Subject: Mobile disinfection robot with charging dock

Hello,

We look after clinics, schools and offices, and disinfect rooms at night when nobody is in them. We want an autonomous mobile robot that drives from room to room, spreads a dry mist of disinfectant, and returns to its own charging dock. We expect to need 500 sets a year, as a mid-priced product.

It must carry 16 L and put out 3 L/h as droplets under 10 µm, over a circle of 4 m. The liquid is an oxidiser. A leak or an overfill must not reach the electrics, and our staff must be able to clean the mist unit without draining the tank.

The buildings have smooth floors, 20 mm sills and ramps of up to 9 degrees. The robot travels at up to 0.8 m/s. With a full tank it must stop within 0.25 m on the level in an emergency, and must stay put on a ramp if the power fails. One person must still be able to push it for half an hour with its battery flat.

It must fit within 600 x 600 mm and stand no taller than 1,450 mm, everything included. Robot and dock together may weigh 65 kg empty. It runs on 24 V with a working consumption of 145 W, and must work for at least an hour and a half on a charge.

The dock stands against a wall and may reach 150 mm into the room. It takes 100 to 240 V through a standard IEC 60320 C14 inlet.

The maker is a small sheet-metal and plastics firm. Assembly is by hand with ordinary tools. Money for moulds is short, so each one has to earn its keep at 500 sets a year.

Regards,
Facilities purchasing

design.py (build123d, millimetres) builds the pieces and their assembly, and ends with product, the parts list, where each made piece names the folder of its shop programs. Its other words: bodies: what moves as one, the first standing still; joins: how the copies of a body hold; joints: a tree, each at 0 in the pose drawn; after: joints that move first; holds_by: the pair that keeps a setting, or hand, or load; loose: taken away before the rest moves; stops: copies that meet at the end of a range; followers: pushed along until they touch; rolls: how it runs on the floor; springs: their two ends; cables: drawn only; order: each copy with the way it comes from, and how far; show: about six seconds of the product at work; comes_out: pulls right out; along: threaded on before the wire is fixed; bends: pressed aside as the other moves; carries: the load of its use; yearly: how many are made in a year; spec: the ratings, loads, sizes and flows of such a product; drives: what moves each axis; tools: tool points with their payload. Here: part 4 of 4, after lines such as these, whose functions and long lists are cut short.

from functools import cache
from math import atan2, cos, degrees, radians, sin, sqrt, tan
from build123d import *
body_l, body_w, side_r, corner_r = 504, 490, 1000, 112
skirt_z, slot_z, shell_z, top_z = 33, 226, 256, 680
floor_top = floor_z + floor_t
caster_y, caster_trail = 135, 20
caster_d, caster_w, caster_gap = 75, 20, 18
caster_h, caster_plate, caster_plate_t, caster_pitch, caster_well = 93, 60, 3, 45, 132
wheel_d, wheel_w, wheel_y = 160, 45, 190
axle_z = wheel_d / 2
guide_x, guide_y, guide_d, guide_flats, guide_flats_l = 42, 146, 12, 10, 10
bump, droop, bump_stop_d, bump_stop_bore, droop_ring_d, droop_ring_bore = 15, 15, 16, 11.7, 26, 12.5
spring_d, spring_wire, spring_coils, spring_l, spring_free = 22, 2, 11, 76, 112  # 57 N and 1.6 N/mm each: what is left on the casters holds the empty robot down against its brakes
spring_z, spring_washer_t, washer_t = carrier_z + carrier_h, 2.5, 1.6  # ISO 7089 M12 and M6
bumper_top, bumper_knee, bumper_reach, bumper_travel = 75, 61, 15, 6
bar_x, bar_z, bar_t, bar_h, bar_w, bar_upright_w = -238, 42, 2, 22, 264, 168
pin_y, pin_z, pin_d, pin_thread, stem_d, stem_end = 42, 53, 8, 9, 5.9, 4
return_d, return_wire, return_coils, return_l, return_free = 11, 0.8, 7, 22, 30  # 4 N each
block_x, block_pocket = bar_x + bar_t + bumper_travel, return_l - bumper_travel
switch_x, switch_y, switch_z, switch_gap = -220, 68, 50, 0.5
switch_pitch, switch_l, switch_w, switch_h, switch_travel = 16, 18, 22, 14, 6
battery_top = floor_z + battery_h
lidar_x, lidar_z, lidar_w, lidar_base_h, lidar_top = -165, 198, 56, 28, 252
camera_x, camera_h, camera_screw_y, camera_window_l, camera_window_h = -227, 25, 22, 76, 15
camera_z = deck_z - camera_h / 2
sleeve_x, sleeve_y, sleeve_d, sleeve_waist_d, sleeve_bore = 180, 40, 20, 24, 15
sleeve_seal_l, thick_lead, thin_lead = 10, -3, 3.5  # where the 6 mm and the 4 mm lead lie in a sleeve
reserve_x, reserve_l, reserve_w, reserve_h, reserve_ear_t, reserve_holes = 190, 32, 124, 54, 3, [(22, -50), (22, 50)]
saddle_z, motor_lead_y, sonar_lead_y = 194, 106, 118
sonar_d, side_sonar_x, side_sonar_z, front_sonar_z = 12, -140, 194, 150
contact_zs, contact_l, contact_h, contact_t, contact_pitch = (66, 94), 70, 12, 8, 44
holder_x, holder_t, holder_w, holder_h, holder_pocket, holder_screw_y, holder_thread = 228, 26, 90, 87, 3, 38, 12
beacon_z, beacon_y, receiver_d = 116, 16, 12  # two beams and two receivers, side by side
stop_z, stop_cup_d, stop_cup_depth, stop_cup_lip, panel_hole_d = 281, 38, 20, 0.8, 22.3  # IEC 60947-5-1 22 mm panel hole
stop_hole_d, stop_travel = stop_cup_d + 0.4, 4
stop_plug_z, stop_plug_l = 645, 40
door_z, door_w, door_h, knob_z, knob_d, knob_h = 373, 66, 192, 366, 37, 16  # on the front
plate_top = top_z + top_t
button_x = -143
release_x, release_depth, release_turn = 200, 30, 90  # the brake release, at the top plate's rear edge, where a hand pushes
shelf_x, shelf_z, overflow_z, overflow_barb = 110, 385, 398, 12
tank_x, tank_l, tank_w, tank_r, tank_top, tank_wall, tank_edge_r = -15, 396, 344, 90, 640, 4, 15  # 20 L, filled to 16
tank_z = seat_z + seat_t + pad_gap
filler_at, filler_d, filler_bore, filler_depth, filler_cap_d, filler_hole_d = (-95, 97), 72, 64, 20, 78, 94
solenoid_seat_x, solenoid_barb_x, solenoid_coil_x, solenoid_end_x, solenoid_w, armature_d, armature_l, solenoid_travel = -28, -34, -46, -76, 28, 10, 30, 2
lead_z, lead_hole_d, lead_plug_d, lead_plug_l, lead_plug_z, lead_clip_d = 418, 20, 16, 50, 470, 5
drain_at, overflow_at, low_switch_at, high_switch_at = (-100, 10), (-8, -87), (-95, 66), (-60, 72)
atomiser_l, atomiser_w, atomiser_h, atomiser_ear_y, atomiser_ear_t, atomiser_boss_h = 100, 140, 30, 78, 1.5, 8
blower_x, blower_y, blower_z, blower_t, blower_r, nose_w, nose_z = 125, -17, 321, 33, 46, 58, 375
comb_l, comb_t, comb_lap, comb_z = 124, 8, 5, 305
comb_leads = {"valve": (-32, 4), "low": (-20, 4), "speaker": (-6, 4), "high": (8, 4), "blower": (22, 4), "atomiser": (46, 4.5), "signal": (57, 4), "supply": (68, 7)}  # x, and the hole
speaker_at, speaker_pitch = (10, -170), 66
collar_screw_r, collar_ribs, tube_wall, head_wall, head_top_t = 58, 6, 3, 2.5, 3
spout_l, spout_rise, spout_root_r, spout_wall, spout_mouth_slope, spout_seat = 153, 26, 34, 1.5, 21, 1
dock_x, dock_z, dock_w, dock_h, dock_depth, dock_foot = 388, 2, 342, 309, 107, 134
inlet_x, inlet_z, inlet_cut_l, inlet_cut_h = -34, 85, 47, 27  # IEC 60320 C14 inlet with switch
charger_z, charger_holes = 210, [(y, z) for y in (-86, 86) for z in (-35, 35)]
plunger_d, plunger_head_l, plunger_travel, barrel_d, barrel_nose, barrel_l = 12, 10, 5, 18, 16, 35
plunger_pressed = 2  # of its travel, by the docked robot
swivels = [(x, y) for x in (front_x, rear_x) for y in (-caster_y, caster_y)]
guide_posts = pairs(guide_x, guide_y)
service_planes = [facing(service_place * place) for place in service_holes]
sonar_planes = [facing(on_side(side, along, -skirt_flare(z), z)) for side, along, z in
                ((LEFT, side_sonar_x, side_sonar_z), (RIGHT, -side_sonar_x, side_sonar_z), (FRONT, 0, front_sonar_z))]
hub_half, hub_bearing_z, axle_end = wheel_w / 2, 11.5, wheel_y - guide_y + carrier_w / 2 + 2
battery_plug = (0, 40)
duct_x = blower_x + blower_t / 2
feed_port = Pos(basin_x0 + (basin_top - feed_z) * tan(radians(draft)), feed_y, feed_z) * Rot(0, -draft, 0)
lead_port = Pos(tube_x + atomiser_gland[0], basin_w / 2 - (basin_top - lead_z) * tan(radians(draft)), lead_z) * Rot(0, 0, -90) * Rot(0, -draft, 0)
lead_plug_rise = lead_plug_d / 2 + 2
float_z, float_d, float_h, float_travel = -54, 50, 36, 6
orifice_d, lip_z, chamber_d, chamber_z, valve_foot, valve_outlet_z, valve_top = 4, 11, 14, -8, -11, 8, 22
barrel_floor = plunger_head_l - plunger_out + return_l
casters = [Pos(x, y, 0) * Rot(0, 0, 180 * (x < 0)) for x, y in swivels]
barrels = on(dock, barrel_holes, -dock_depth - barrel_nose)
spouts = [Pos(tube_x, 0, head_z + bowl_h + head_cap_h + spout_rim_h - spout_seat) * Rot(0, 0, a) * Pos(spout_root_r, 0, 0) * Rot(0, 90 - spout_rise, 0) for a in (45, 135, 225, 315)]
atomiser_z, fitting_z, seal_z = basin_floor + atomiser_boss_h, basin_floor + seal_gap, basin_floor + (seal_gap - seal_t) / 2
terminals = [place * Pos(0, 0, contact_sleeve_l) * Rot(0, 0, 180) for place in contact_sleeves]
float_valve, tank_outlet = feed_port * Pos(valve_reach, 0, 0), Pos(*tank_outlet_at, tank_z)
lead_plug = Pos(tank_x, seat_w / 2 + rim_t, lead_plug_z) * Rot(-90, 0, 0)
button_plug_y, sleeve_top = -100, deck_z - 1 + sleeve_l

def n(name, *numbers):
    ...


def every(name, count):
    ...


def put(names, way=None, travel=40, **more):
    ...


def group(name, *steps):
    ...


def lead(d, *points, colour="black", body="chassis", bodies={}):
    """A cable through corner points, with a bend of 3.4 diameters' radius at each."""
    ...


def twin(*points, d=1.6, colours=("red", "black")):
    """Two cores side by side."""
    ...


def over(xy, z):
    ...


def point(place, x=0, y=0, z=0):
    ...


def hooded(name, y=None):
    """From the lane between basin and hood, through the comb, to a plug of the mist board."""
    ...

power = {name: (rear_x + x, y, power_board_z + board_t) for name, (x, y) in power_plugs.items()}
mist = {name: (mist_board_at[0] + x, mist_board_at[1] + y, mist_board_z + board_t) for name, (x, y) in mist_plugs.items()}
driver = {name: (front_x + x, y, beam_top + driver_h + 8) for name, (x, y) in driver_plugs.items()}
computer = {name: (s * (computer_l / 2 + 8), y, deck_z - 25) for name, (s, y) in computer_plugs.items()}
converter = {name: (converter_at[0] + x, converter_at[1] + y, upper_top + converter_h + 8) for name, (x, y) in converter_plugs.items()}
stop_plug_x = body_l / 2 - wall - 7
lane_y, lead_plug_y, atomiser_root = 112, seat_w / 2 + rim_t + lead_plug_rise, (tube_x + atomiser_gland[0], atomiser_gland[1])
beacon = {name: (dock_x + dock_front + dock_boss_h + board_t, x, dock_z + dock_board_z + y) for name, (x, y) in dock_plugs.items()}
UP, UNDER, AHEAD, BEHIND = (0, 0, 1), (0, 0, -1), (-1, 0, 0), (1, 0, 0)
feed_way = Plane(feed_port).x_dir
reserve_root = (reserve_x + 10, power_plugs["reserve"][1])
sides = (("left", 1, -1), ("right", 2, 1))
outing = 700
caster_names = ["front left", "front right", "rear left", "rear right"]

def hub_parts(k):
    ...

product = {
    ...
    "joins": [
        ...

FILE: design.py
        ["Hose clip-1", "Drain hose-1", "clamp"], ["Hose clip-2", "Overflow hose-1", "clamp"], ["Pinch clamp-1", "Drain hose-1", "clamp"],
        ["Tank-1", "Tank mat-1", "rests"], ["Tank label-1", "Tank-1", "weld"], ["Tank gasket-1", "Tank-1", "press"], ["Weld boss-1", "Tank-1", "weld"], ["Feed coupling-1", "Tank socket-1", "snap"],
        ["Feed hose-1", "Feed coupling-1", "press"], ["Feed hose-1", "Feed solenoid-1", "press"], *[[name, "Feed hose-1", "clamp"] for name in every("Feed clip", 2)],
        ["Lid seal-1", "Tank seat-1", "press"],  # the lid pulls out by hand, against its friction
        ["Lead grommet-1", "Basin-1", "press"], ["Atomiser plug-1", "Tank rim-1", "snap"], ["Lead comb-1", "Upper deck-1", "glue"],
        *[[f"Sleeve seal-{k}", f"Cable sleeve-{k}", "press"] for k in (1, 2)],
        *[[name, "Upper deck-1", "glue"] for name in every("Cable sleeve", 2)],  # their shoulders are bedded in sealant, so that nothing runs down outside them
        *[[name, "Shell-1", "glue"] for name in every("Shell lug", 6) + ["Seam strip-1", "Front frame-1", "Stop cup-1", "Stop plug-1"]],
        ["Air filter-1", "Shell-1", "glue"],  # hook-and-loop tape, from which it peels for washing
        ["Level pane-1", "Front frame-1", "glue"],
        *[[name, "Top plate-1", "glue"] for name in every("Corner cap", 4) + ["Button plug-1"]],
        ["Head bowl-1", "Mist tube-1", "glue"], ["Head cap-1", "Head bowl-1", "glue"],
        *[[f"{name} tube seal-1", "Collar-1", "press"] for name in ("Lower", "Upper")],  # the tube pulls out by hand, against their friction
        *[[name, "Head cap-1", "glue"] for name in every("Spout", 4)],
        *[[name, "Dock housing-1", "glue"] for name in every("Contact barrel", 2) + every("Dock foot", 4) + every("Beacon window", 2)],
        ["Mains inlet-1", "Dock housing-1", "snap"], ["Dock hatch-1", "Dock back-1", "snap"],
    ],
    "joints": [
        *[{"name": f"{side} suspension", "type": "slide", "on": "chassis", "moves": f"{side} carrier", "at": [0, s * guide_y, axle_z], "axis": [0, 0, 1], "range": [-droop, bump], "holds_by": "load"} for side, k, s in sides],
        *[{"name": f"{side} wheel", "type": "hinge", "on": f"{side} carrier", "moves": f"{side} wheel", "at": [0, s * wheel_y, axle_z], "axis": [0, -1, 0]} for side, k, s in sides],
        *[{"name": f"{name} swivel", "type": "hinge", "on": "chassis", "moves": f"{name} fork", "at": [x, y, caster_h - 7], "axis": [0, 0, 1]} for name, (x, y) in zip(caster_names, swivels)],
        *[{"name": f"{name} roll", "type": "hinge", "on": f"{name} fork", "moves": f"{name} caster", "at": list((c * Pos(caster_trail, 0, caster_d / 2)).position), "axis": [0, -1, 0]} for name, c in zip(caster_names, casters)],
        {"name": "bumper", "type": "slide", "on": "chassis", "moves": "bumper", "at": [block_x, 0, pin_z], "axis": [1, 0, 0], "range": [0, bumper_travel]},  # it also rocks 1 degree each way
        *[{"name": f"{side} switch", "type": "slide", "on": "chassis", "moves": f"{side} switch plunger", "at": [switch_x - 6, s * switch_y, switch_z], "axis": [1, 0, 0], "range": [0, switch_travel]} for side, k, s in sides],
        {"name": "emergency stop", "type": "slide", "on": "chassis", "moves": "stop head", "at": [body_l / 2 - stop_cup_depth, 0, stop_z], "axis": [-1, 0, 0], "range": [0, stop_travel],
         "holds_by": ["Stop head-1", "Stop button-1"]},
        {"name": "lidar", "type": "hinge", "on": "chassis", "moves": "lidar head", "at": [lidar_x, 0, slot_z], "axis": [0, 0, 1]},
        {"name": "blower", "type": "hinge", "on": "chassis", "moves": "blower wheel", "at": [blower_x + 8, blower_y, blower_z], "axis": [1, 0, 0]},
        {"name": "brake release", "type": "hinge", "on": "chassis", "moves": "release knob", "at": [release_x, 0, plate_top], "axis": [0, 0, 1], "range": [0, release_turn],
         "holds_by": ["Release knob-1", "Release switch-1"]},
        {"name": "feed", "type": "slide", "on": "chassis", "moves": "armature", "at": point(feed_port, solenoid_coil_x), "axis": list(-feed_way), "range": [0, solenoid_travel]},
        {"name": "float", "type": "slide", "on": "chassis", "moves": "float", "at": point(float_valve, z=float_z), "axis": list(Plane(feed_port).z_dir), "range": [-float_travel, 0], "holds_by": "load"},
        {"name": "filler cap", "type": "slide", "on": "chassis", "moves": "filler cap", "at": [*filler_at, plate_top], "axis": [0, 0, 1], "range": [0, filler_depth + 10], "loose": True},
        {"name": "drain door", "type": "slide", "on": "chassis", "moves": "door", "at": [-body_l / 2, 0, knob_z], "axis": [-1, 0, 0], "range": [0, 12], "after": {"knob": 90}, "comes_out": True},
        {"name": "knob", "type": "hinge", "on": "door", "moves": "knob", "at": [-body_l / 2, 0, knob_z], "axis": [-1, 0, 0], "holds_by": ["Door latch-1", "Front frame-1"]},
        {"name": "undock", "type": "slide", "on": "chassis", "moves": "dock", "at": [dock_x, 0, dock_z], "axis": [1, 0, 0], "range": [0, outing], "loose": True},
        *[{"name": f"{name} contact", "type": "slide", "on": "dock", "moves": f"{name} plunger", "at": [dock_x - dock_depth, 0, z], "axis": [1, 0, 0],
           "range": [-plunger_pressed, plunger_travel - plunger_pressed]} for name, z in zip(("lower", "upper"), contact_zs)],
    ],
    "stops": [
        *[{"joint": f"{side} suspension", "at": -droop, "between": [f"Wheel carrier-{k}", f"Droop ring-{k}"]} for side, k, s in sides],
        *[{"joint": f"{side} suspension", "at": bump, "between": [f"Wheel carrier-{k}", f"Bump stop-{k}"]} for side, k, s in sides],
        {"joint": "bumper", "at": 0, "between": ["E-clip-1", "Bumper block-1"]},
        {"joint": "bumper", "at": bumper_travel, "between": ["Bumper bar-1", "Bumper block-1"]},
        *[{"joint": f"{side} switch", "at": end, "between": [f"Switch plunger-{k}", f"Bumper switch-{k}"]} for side, k, s in sides for end in (0, switch_travel)],
        *[{"joint": "emergency stop", "at": end, "between": ["Stop head-1", "Stop button-1"]} for end in (0, stop_travel)],
        {"joint": "float", "at": -float_travel, "between": ["Feed float-1", "Feed valve-1"]},
        {"joint": "float", "at": 0, "between": ["Feed seal-1", "Feed valve-1"]},
        *[{"joint": "feed", "at": end, "between": ["Solenoid armature-1", "Feed solenoid-1"]} for end in (0, solenoid_travel)],
        *[{"joint": f"{name} contact", "at": -plunger_pressed, "between": [f"E-clip-{k + 2}", f"Contact barrel-{k}"]} for k, name in enumerate(("lower", "upper"), 1)],
        *[{"joint": f"{name} contact", "at": plunger_travel - plunger_pressed, "between": [f"Contact plunger-{k}", f"Contact barrel-{k}"]} for k, name in enumerate(("lower", "upper"), 1)],
    ],
    "springs": [
        *[{"copy": f"Wheel spring-{k}", "from": ["left carrier" if y < 0 else "right carrier", [x, y, spring_z]], "to": ["chassis", [x, y, spring_z + spring_l]]} for k, (x, y) in enumerate(guide_posts, 1)],
        *[{"copy": f"Return spring-{k}", "from": ["bumper", [bar_x + bar_t, y, pin_z]], "to": ["chassis", [block_x + block_pocket, y, pin_z]]} for k, y in enumerate((-pin_y, pin_y), 1)],
        *[{"copy": f"Return spring-{k}", "from": [f"{name} plunger", list((b * Pos(0, 0, barrel_floor - return_l)).position)], "to": ["dock", list((b * Pos(0, 0, barrel_floor)).position)]}
          for k, name, b in zip((3, 4), ("lower", "upper"), barrels)],
    ],
    "bends": [["Door latch-1", "Front frame-1"]],
    "followers": [
        *[{"joint": f"{side} switch", "between": [f"Switch plunger-{k}", "Bumper bar-1"], "toward": -1} for side, k, s in sides],
        *[{"joint": f"{name} contact", "between": [f"Contact plunger-{k}", f"Contact strip-{k}"], "toward": -1} for k, name in enumerate(("lower", "upper"), 1)],
    ],
    "drives": [
        *[{"joint": f"{side} wheel", "by": [f"Hub stator-{k}", f"Hub rotor-{k}"], "rated": 5, "peak": 13, "speed": 573, "brake": True} for side, k, s in sides],  # 0.8 m/s
        {"joint": "lidar", "by": ["Lidar base-1", "Lidar head-1"], "rated": 0.004, "peak": 0.01, "speed": 3600, "brake": False},
        {"joint": "blower", "by": ["Blower case-1", "Blower wheel-1"], "rated": 0.015, "peak": 0.03, "speed": 18000, "brake": False},
        {"joint": "feed", "by": ["Feed solenoid-1", "Solenoid armature-1"], "rated": 5, "peak": 8, "speed": 100, "brake": False},
    ],
    "tools": [{"on": "Tank-1", "at": [tank_x, 0, tank_z + 74], "payload_kg": 16}],
    "carries": [{"on": ["Tank-1"], "newtons": 160}],
    "rolls": {"along": [-1, 0, 0], "wheels": [[f"{side} wheel", f"Tyre-{k}"] for side, k, s in sides] + [[f"{name} roll", f"Caster wheel-{k}"] for k, name in enumerate(caster_names, 1)]},
    # Rails. Battery, 21 to 29.4 V, 15 Ah, through the power board's 25 A fuse; charged at 29.4 V 5 A through the contacts and two diodes.
    # Control, behind a 3 A fuse and the power button, which is the main switch: the board's two converters, and by way of the stop button's first contact and the brake release's closed one the relay's coil and the precharge.
    # Switched, 25 A, behind that relay: the wheel driver (a motor takes 8 A at 5 N m and 21 A at 13 N m) and, through a 10 A fuse, the converter.
    # 24 V 6 A from that converter, whatever the charge: the mist board, with atomiser, blower and feed solenoid (5.3 A).
    # 12 V 2 A on the power board: computer, which feeds lidar and camera at 5 V. 5 V 2 A: controller, sonars, bumper switches, dock receivers.
    # Reserve, 24 V 1.5 Ah NiMH, trickle-charged from the charging contacts: it feeds nothing but the brake coils, through the brake release, for over an hour.
    # The release draws on the higher of that pack and the battery (behind the 3 A fuse, ahead of the power button), each through a diode, so that the pack is not drawn below the battery's volts.
    # Each hub motor has one lead to the wheel driver for phases, Hall sensors and encoder, and one to the power board for its brake coil (0.4 A); the driver hears the computer on CAN.
    # There two diodes feed the coils from the driver's brake output or from the release, which thus works with the stop pressed, the power off, a fuse blown or the battery flat.
    # The controller reads the stop line and the switched rail, and so finds a welded relay; it reads the contacts' volts, and halts the docking at the first touch.
    # The mist board hears the computer on RS485, switches atomiser, blower and feed solenoid, reads the level switches and drives the speaker.
    # The solenoid is fed only while the robot mists or is drained, and its current returns through the high level switch: a high level, a broken lead or any loss of supply shuts the tank off.
    # Dock: live, neutral and earth from the inlet to the charger, whose case is earthed; 29.4 V to the dock board, and through its fuse, relay and shunt to the plungers.
    "cables": [
        *twin(over(battery_plug, battery_top + 8), over(battery_plug, 156), (-50, 40, 156), (-50, 82, 156), over(power["battery"], 156), power["battery"], d=4.5),  # its loop lets the tray down
        *twin(power["driver"], over(power["driver"], 158), over(driver["supply"], 158), driver["supply"], d=4.5),
        lead(3, power["driver stop"], over(power["driver stop"], 147), (60, power["driver stop"][1], 147), over(driver["stop"], 147), driver["stop"], colour="yellow"),
        *[lead(6, (-1.4, s * (wheel_y - axle_end), axle_z), (-1.4, s * motor_lead_y, axle_z), (-44, s * motor_lead_y, axle_z), (-44, s * motor_lead_y, saddle_z), (-112, s * motor_lead_y, saddle_z),
               over(driver[side], 165), driver[side], bodies={0: f"{side} carrier", 1: f"{side} carrier"}) for side, k, s in sides],
        *[lead(2.5, (3, s * (wheel_y - axle_end), axle_z), (3, s * motor_lead_y, axle_z), (62, s * motor_lead_y, axle_z), (62, s * motor_lead_y, z), (62, s * 50, z), over(power[f"brake {side}"], z), power[f"brake {side}"],
               colour="red", bodies={0: f"{side} carrier", 1: f"{side} carrier"}) for (side, k, s), z in zip(sides, (152, 168))],
        lead(2.5, driver["brake"], over(driver["brake"], 168), (-100, -66, 168), (40, -66, 168), (40, -96, 168), (120, -96, 168), over(power["driver brake"], 150), power["driver brake"], colour="red"),
        lead(4, (button_x + 2.5, button_plug_y + stop_plug_l / 2, top_z - 7), (button_x + 2.5, -62, top_z - 7), (release_x, -62, top_z - 7), (release_x, -30, plate_top - 23),
             (release_x, -10, plate_top - 23), colour="yellow"),  # the brake release shares the power button's plug
        *twin(over(reserve_root, floor_top + reserve_h), over(reserve_root, 120), over(power["reserve"], 120), power["reserve"], colours=("black", "red")),
        lead(4, power["computer"], over(power["computer"], computer["supply"][2]), computer["supply"]),
        lead(4, driver["bus"], over(driver["bus"], computer["bus"][2]), computer["bus"], colour="blue"),
        lead(3, (lidar_x + lidar_w / 2 + 5, 0, lidar_z + 6), (-118, 0, lidar_z + 6), (-100, -15, 188), computer["lidar"]),
        lead(3.5, (camera_x + 12.5, -30, camera_z), (-202, -30, camera_z), (-202, -45, 176), (-115, -45, 176), (-100, -45, 188), computer["camera"]),
        lead(2.5, sonar_planes[0].from_local_coords((0, 0, -12)), (-115, -214, saddle_z), (-100, -180, saddle_z), (-100, -sonar_lead_y - 1.5, saddle_z), (95, -sonar_lead_y - 1.5, saddle_z),
             over(power["sonar left"], 160), power["sonar left"], colour="grey"),
        lead(2.5, sonar_planes[1].from_local_coords((0, 0, -12)), (-115, 214, saddle_z), (-100, 180, saddle_z), (-100, sonar_lead_y, saddle_z), (100, sonar_lead_y, saddle_z), (100, -60, saddle_z),
             over(power["sonar right"], 180), power["sonar right"], colour="grey"),
        lead(2.5, sonar_planes[2].from_local_coords((0, 0, -12)), (-215, 0, front_sonar_z), (-215, 1.5 - sonar_lead_y, front_sonar_z), (-130, 1.5 - sonar_lead_y, saddle_z), (169, 1.5 - sonar_lead_y, saddle_z),
             over(power["sonar front"], saddle_z), power["sonar front"], colour="grey"),
        *twin((switch_x + switch_l / 2, -switch_y, switch_z), (-202, -switch_y, switch_z), (-202, -switch_y, 78), (-202, -50, 78), (-112, -50, 78), (-112, -50, 136),
              over(power["bumper left"], 136), power["bumper left"], colours=("yellow", "black")),
        *twin((switch_x + switch_l / 2, switch_y, switch_z), (-202, switch_y, switch_z), (-202, switch_y, 78), (-202, 50, 78), (-112, 50, 78), (-112, 50, 140), (-70, -5, 140), (90, -56, 140),
              (160, -56, 140), over(power["bumper right"], 140), power["bumper right"], colours=("yellow", "black")),
        *[lead(3.5, point(place, 14, z=2.5), point(place, 32, z=2.5), (x, -54, across), (x, y, across), (x, y, 160), (power["charge"][0], y, 160),
               (power["charge"][0], y, power["charge"][2]), colour=colour) for place, x, across, y, colour in ((terminals[0], 210, 100, 41, "black"), (terminals[1], 215, 136, 47, "red"))],
        *[lead(2.5, (holder_x - 3, s * beacon_y, beacon_z), (212, s * beacon_y, beacon_z), (200, power[f"receiver {side}"][1], 130), over(power[f"receiver {side}"], 130), power[f"receiver {side}"],
               colour="grey") for side, k, s in sides],
        lead(6, power["mist"], over(power["mist"], 150), (sleeve_x + thick_lead, sleeve_y, 175), (sleeve_x + thick_lead, sleeve_y, 322), over(converter["in"], 322), converter["in"], colour="red"),
        *twin(converter["out"], over(converter["out"], 325), (150, 138, 325), (100, lane_y, 325), (comb_leads["supply"][0], lane_y, 325), *hooded("supply"), d=2.8),
        lead(4, power["signal"], over(power["signal"], 150), (sleeve_x + thin_lead, sleeve_y, 185), (sleeve_x + thin_lead, sleeve_y, 305), (215, 55, 335), (215, 150, 335), (120, 150, 335),
             (90, lane_y - 2, 335), (comb_leads["signal"][0], lane_y - 2, 335), (comb_leads["signal"][0], lane_y - 2, comb_z), (comb_leads["signal"][0], 164, comb_z), over(mist["signal"], comb_z), mist["signal"], colour="blue"),
        lead(4, power["stop"], over(power["stop"], 150), (sleeve_x, thin_lead - sleeve_y, 190), (sleeve_x, thin_lead - sleeve_y, 290), (220, -50, 330), (220, -50, 560), (stop_plug_x, -50, 600),
             (stop_plug_x, -50, stop_plug_z), (stop_plug_x, -stop_plug_l / 2, stop_plug_z), colour="yellow"),
        lead(4, (stop_plug_x, stop_plug_l / 2, stop_plug_z), (stop_plug_x, 40, stop_plug_z), (stop_plug_x, 40, 480), (210, 0, 430), (210, 0, stop_z + 10), colour="yellow"),
        lead(6, power["button"], over(power["button"], 150), (sleeve_x, thick_lead - sleeve_y, 190), (sleeve_x, thick_lead - sleeve_y, 300), (sleeve_x, -190, 300), (button_x, -190, 300), (button_x, -190, 655),
             (20, -190, 655), (20, -145, 655), (button_x, -145, top_z - 7), (button_x, button_plug_y - stop_plug_l / 2, top_z - 7), colour="blue"),  # its loop lets the top plate lift until a hand reaches the plug
        lead(4, (button_x - 2.5, button_plug_y + stop_plug_l / 2, top_z - 7), (button_x - 2.5, -60, top_z - 7), (button_x, -30, plate_top - 23), (button_x, -10, plate_top - 23), colour="blue"),
        lead(4.5, over(atomiser_root, atomiser_z + atomiser_h + 12), over(atomiser_root, lead_z), (atomiser_root[0], lead_plug_y, lead_z), (atomiser_root[0], lead_plug_y, lead_plug_z),
             point(lead_plug, lead_plug_l / 2, z=lead_plug_rise)),
        lead(4.5, point(lead_plug, -lead_plug_l / 2, z=lead_plug_rise), (-62, lead_plug_y, lead_plug_z), (-62, lead_plug_y, 400), (comb_leads["atomiser"][0], lane_y - 2, 338), *hooded("atomiser", lane_y - 2)),
        *twin((blower_x + 8, blower_y + blower_r, blower_z), (blower_x + 8, 60, blower_z), (blower_x + 8, lane_y, 362), (comb_leads["blower"][0], lane_y, 362), *hooded("blower")),
        *twin(over(high_switch_at, fitting_z - 10), over(high_switch_at, 281), (comb_leads["high"][0], high_switch_at[1], 281), (comb_leads["high"][0], lane_y, 281), *hooded("high"), colours=("white", "black")),
        *twin(over(low_switch_at, fitting_z - 10), over(low_switch_at, 284), (low_switch_at[0], 96, 284), (comb_leads["low"][0], 96, 284), (comb_leads["low"][0], lane_y, 284), *hooded("low"), colours=("white", "black")),
        *twin((speaker_at[0], speaker_at[1] + 27, 279), (speaker_at[0], -110, 279), (speaker_at[0], -60, 290), (comb_leads["speaker"][0], lane_y, 290), *hooded("speaker")),
        *twin(point(feed_port, -61, -15), point(feed_port, -61, -28), (-190, -92, 315), (-145, -92, 315), (-145, lane_y - 4, comb_z), *hooded("valve", lane_y - 4)),
        lead(6, (dock_x + inlet_x, 26 - dock_w / 2, dock_z + inlet_z), (dock_x + inlet_x, -120, dock_z + inlet_z), (312, -120, 150), (312, -120, dock_z + charger_z), (312, -80, dock_z + charger_z), body="dock"),
        lead(4, (312, -60, dock_z + charger_z - 48.5), (312, -60, 148), (340, -60, 148), (340, *beacon["charger"][1:]), beacon["charger"], colour="red", body="dock"),
        *[lead(3, (beacon["contacts"][0], beacon["contacts"][1] + y, beacon["contacts"][2]), (x, beacon["contacts"][1] + y, beacon["contacts"][2]), (x, 0, z), (dock_x - dock_depth - barrel_nose + barrel_l + plunger_pressed + stem_end, 0, z),
               colour=colour, body="dock", bodies={2: body, 3: body}) for x, y, z, colour, body in ((340, 2.5, contact_zs[0], "black", "lower plunger"), (328, -2.5, contact_zs[1], "red", "upper plunger"))],
    ],
    # Machine screws that have no lock nut go in with thread-locker, but not where they touch ABS, which it would craze, nor at the charging terminals.
    "order": [
        put("Floor plate-1"),
        *[put(n("Bumper switch", k) + n("Switch plunger", k), UP) for k in (1, 2)], put(every("Switch screw", 4), UP),
        put(every("Beam spacer", 4), UP), put(every("Corner screw", 4), UNDER),
        *[step for k, name in ((1, "front beam"), (2, "rear beam")) for step in (
            group(name, put(n("Caster beam", k)), put(n("Caster nut", *range(8 * k - 7, 8 * k + 1)), UP),
                  *[put(n("Caster plate", c) + n("Caster fork", c) + n("Caster wheel", c), UNDER, 60) for c in (2 * k - 1, 2 * k)],
                  *[put(n("Caster screw", *(8 * k - j for j in ranks)), path=[[0, 0, -10.5], [s * 60, 0, 0]]) for s, ranks in ((-1, (7, 6, 3, 2)), (1, (5, 4, 1, 0)))]),  # the caster swivels aside for the key
            put("@" + name, UP, 100))],
        put(every("Beam screw", 8), UP, 60),
        put(every("Sill skid", 2), UNDER), put(every("Skid screw", 4), UNDER), put("Reserve pack-1", UP, 70), put(every("Reserve screw", 2), UP, 70),
        put(every("Corner post", 4), UP),
        put(every("Guide post", 4), UP, 60),
        put(n("Guide washer", 1, 2, 3, 4), UNDER), put(every("Guide screw", 4), UNDER),
        put(every("Droop ring", 4), UP, 190),
        *[step for side, k, s in sides for step in (
            group(f"{side} slide", put(n("Wheel carrier", k)), put(n("Guide bush", 2 * k - 1, 2 * k), UNDER, 70)), put(f"@{side} slide", UP, 170))],
        put(every("Bump stop", 4), UP, 100), put(every("Wheel spring", 4), UP, 110), put(every("Spring washer", 4), UP),
        *[put(n("Spring clip", k), AHEAD, 25) for k in (1, 2, 3, 4)],
        put("Bumper block-1", UP, 60), put(every("Block screw", 2), UP, 60),
        group("bumper guide", put("Bumper bar-1"), put(every("Bumper pin", 2), BEHIND), put(every("Pin screw", 2), AHEAD), put(n("Return spring", 1, 2), BEHIND, 50)),
        put("@bumper guide", AHEAD, 60), put(n("E-clip", 1, 2), UP, 50),
        put("Wheel driver-1", UP, 130), put(every("Driver screw", 4), UP, 130),
        put(n("Board spacer", 1, 2, 3, 4), UP, 130), put("Power board-1", UP, 130), put(n("Board screw", 1, 2, 3, 4), UP, 130),
        group("contacts", put("Contact holder-1"), put(every("Contact strip", 2), BEHIND), put(every("Contact screw", 2) + every("Contact sleeve", 2), AHEAD), put(every("Ring terminal", 2), AHEAD),
              put(every("Terminal washer", 2), AHEAD), put(every("Terminal screw", 2), AHEAD, 50), put(every("Dock receiver", 2), AHEAD)),
        put("@contacts", BEHIND), put(every("Holder screw", 2), UNDER),
        group("base top", put("Base deck-1"), put(every("Cover standoff", 4), UNDER),
              put(every("Slot post", 2) + every("Rear support", 2), UP), put(every("Lower slot screw", 6), UNDER),
              put(["Depth camera-1", *every("Cable saddle", 4)], UNDER), put(every("Camera screw", 2), UP, 50),
              group("lidar", put("Lidar hanger-1"), put(["Lidar base-1", "Lidar head-1"], UP), put(every("Lidar screw", 4), UNDER)),
              put("@lidar", UNDER, 90), put(every("Hanger screw", 4), UNDER, 50),
              put("Skirt-1", UP, 230), put(every("Skirt screw", 8), UP), put("Camera window-1", AHEAD),
              *[put(n("Service insert", k), plane.z_dir, 10) for k, plane in enumerate(service_planes, 1)],
              *[put(n("Sonar", k), -plane.z_dir, 14) for k, plane in enumerate(sonar_planes, 1)]),
        put("@base top", UP, 200), put(n("Guide washer", 5, 6, 7, 8), UP, 50), put(every("Deck screw", 8), UP, 50),
        *[step for side, k, s in sides for step in (put(hub_parts(k), UNDER, 140), put(n("Axle cap", k), UNDER, 50), put(n("Cap screw", *range(4 * k - 3, 4 * k + 1)), UNDER, 60))],
        put("Bumper-1", AHEAD, 240), put(every("Bumper screw", 4), UNDER, 50),
        put("Computer-1", UNDER, 220), put(every("Computer screw", 4), UNDER, 220),
        group("battery", put("Battery tray-1"), put(every("Strap stud", 4), UNDER), put("Battery-1", UP), put(every("Battery pad", 2), UP),
              put(every("Battery strap", 2), UP, 100), put(every("Strap nut", 4), UP, 100)),
        put("@battery", UNDER, 100), put(every("Tray screw", 4), UNDER),
        put("Slot cover-1", UP), put(every("Cover screw", 4), UP, 50), put(every("Cable sleeve", 2), UP, 70), put("Slot screen-1", UP),
        *[put(n("Screen screw", k), (0, s, 0), 70) for side, k, s in sides],
        group("upper frame", put("Upper deck-1"), put(every("Top post", 6) + every("Basin post", 4), UP), put(every("Post screw", 10), UNDER)),
        put("@upper frame", UP), put(every("Upper slot screw", 6) + every("Sleeve seal", 2), UP, 440),
        group("tray", put("Drip tray-1"), put("Tray outlet-1", UP), put("Down pipe-1", UNDER)),
        put("@tray", UP, 650), put(["Blower bracket-1", "Converter-1"], UP, 430), put(every("Bracket screw", 2) + every("Converter screw", 2), UP, 430),
        put(["Blower case-1", "Blower wheel-1"], BEHIND, 140), put(every("Blower screw", 2), BEHIND, 140), put(every("Blower nut", 2), AHEAD),
        put(n("Board spacer", 5, 6, 7, 8) + ["Speaker-1"], UP, 430), put("Mist board-1", UP, 430), put(n("Board screw", 5, 6, 7, 8) + every("Speaker screw", 2), UP, 430),
        put("Lead comb-1", UP, 430), put("Board hood-1", UP, 430), put(every("Hood screw", 2), UP, 430),

        group("basin", put("Basin-1"), put("Air duct-1", UNDER, 110), put(every("Switch seal", 2), UP, 160),
              put(["Low level switch-1", "High level switch-1"], UP, 160), put("Elbow seal-1", UNDER), put("Drain elbow-1", UNDER),
              put(every("Switch nut", 2), UNDER, 110), put("Elbow nut-1", UP, 150), put("Overflow hose-1", UNDER), put("Hose clip-2", UNDER, 50),
              group("float valve", put(["Feed valve-1", "Feed float-1", "Feed seal-1"]), put("Elbow seal-2", -feed_way)), put("@float valve", path=[list(feed_way * 25), [0, 0, 100]]),
              put("Elbow nut-2", -feed_way), put(["Feed solenoid-1", "Solenoid armature-1"], -feed_way),
              put("Atomiser-1", UP, 150), put(every("Atomiser screw", 2), UP, 150), put("Lead grommet-1", Plane(lead_port).x_dir, 20)),
        put("@basin", UP, 420), put("Basin gasket-1", UP, 250),
        group("seat", put("Tank seat-1"), put(["Baffle-1", "Hose peg-1"], UNDER), put("Tank rim-1", UP), put("Atomiser plug-1", (0, 1, 0), 20)),
        put("@seat", UP, 330), put(every("Seat screw", 4), UP, 260),
        put("Drain hose-1", in_place="threaded"), put("Hose clip-1", in_place="opened"), put("Pinch clamp-1", along="Drain hose-1"),
        put("Tank mat-1", UP, 240),
        group("lid", put("Basin lid-1"), put(["Riser pipe-1", "Riser seal-1"], UP), put("Lid seal-1", UNDER)),
        put("@lid", UP, 240),
        group("tank", put("Tank-1"), put("Weld boss-1", UNDER), put("Elbow seal-3", UNDER), put("Tank socket-1", UNDER), put(["Tank gasket-1", "Tank label-1"], UP)),
        put("@tank", UP, 260),
        group("feed hose", put("Feed hose-1"), put(every("Feed clip", 2), UP), put("Feed coupling-1", UP)),
        put("@feed hose", UNDER, 25),
        group("shell", put("Shell-1"), put("Seam strip-1", (0, -1, 0)), put(every("Shell lug", 6), UP),
              group("frame", put("Front frame-1"), put("Level pane-1", BEHIND)),
              put("@frame", BEHIND), put(["Air filter-1", "Stop plug-1"], AHEAD),
              group("stop", put("Stop cup-1"), put(["Stop button-1", "Stop head-1"], BEHIND, 60), put("Panel nut-1", AHEAD)),
              put("@stop", BEHIND, 60), put("Drain door-1", AHEAD), put("Door knob-1", AHEAD), put("Door latch-1", BEHIND), put(every("Latch screw", 2), BEHIND)),
        put("@shell", UP, 440),
        group("top", put("Top plate-1"), put("Collar seal-1", UP), put(["Collar-1", "Power button-1", "Release switch-1", "Release knob-1", *every("Corner cap", 4)], UP, 100),
              put([*every("Collar screw", collar_ribs), "Panel nut-2", "Panel nut-3", "Button plug-1"], UNDER, 100)),
        put("@top", UP, 100), put(every("Top screw", 6) + ["Filler cap-1"], UP, 60),
        put("Service panel-1", BEHIND), *[put(n("Service screw", k), plane.z_dir, 20) for k, plane in enumerate(service_planes, 1)],  # it stays off until all leads are plugged in
        group("head", put("Head bowl-1"), put("Head cap-1", UP), *[put(n("Spout", k), UP) for k in (1, 2, 3, 4)]),
        group("tube", put("Mist tube-1"), put("Upper tube seal-1", UNDER, 70), put("Lower tube seal-1", UNDER), put("@head", UP)),
        put("@tube", UP, 90),
        group("dock", put("Dock housing-1"), put(every("Dock foot", 4), UNDER), put(every("Beacon window", 2), AHEAD), put(every("Contact barrel", 2), AHEAD, 60),
              put(n("Return spring", 3, 4), AHEAD, 60), put(every("Contact plunger", 2), AHEAD, 70), put(n("E-clip", 3, 4), (0, -1, 0), 14),
              put(["Charger-1", "Dock board-1"], BEHIND, 110), put(every("Charger screw", 8), BEHIND, 110), put("Mains inlet-1", (0, -1, 0)),
              put("Dock back-1", BEHIND, 90), put(every("Dock screw", 7), BEHIND, 100), put("Dock hatch-1", BEHIND)),
        put("@dock", BEHIND),
    ],
    "show": [
        {"move": {"feed": solenoid_travel, "lidar": 720, "blower": 1080}, "seconds": 0.8, "steady": True},
        {"move": {"roll": outing / 4, "undock": outing / 4, "front left swivel": 180, "front right swivel": -180, "lidar": 1440, "blower": 2160}, "seconds": 1, "steady": True},
        {"move": {"roll": outing, "undock": outing, "float": -float_travel, "lidar": 2880, "blower": 4320}, "seconds": 1.8, "steady": True},
        {"move": {"bumper": bumper_travel, "lidar": 3150, "blower": 4725}, "seconds": 0.3, "steady": True},
        {"move": {"roll": 3 * outing / 4, "undock": 3 * outing / 4, "bumper": 0, "front left swivel": 360, "front right swivel": -360, "rear left swivel": 180, "rear right swivel": -180,
                  "lidar": 3870, "blower": 5805}, "seconds": 0.8, "steady": True},
        {"move": {"roll": 0, "undock": 0, "float": 0, "feed": 0, "lidar": 5400, "blower": 8100}, "seconds": 1.8, "steady": True},
    ],
    "spec": {
        "grams": 57000,
        "volts": 24, "watts": 145,
        "flows": [{"of": "air", "bar": 0.002, "in": [duct_x, 0, shelf_z], "out": list((spouts[0] * Pos(0, 0, spout_l - 15)).position), "bore": 8},
                  *[{"of": "water", "bar": 0.02, "in": point(tank_outlet), "out": point(float_valve, 0, 9, valve_outlet_z), "open": {"feed": solenoid_travel, "float": -float_travel}, "shut": shut, "bore": 4}
                    for shut in ({"feed": 0, "float": -float_travel}, {"feed": solenoid_travel, "float": 0})]],
    },
}
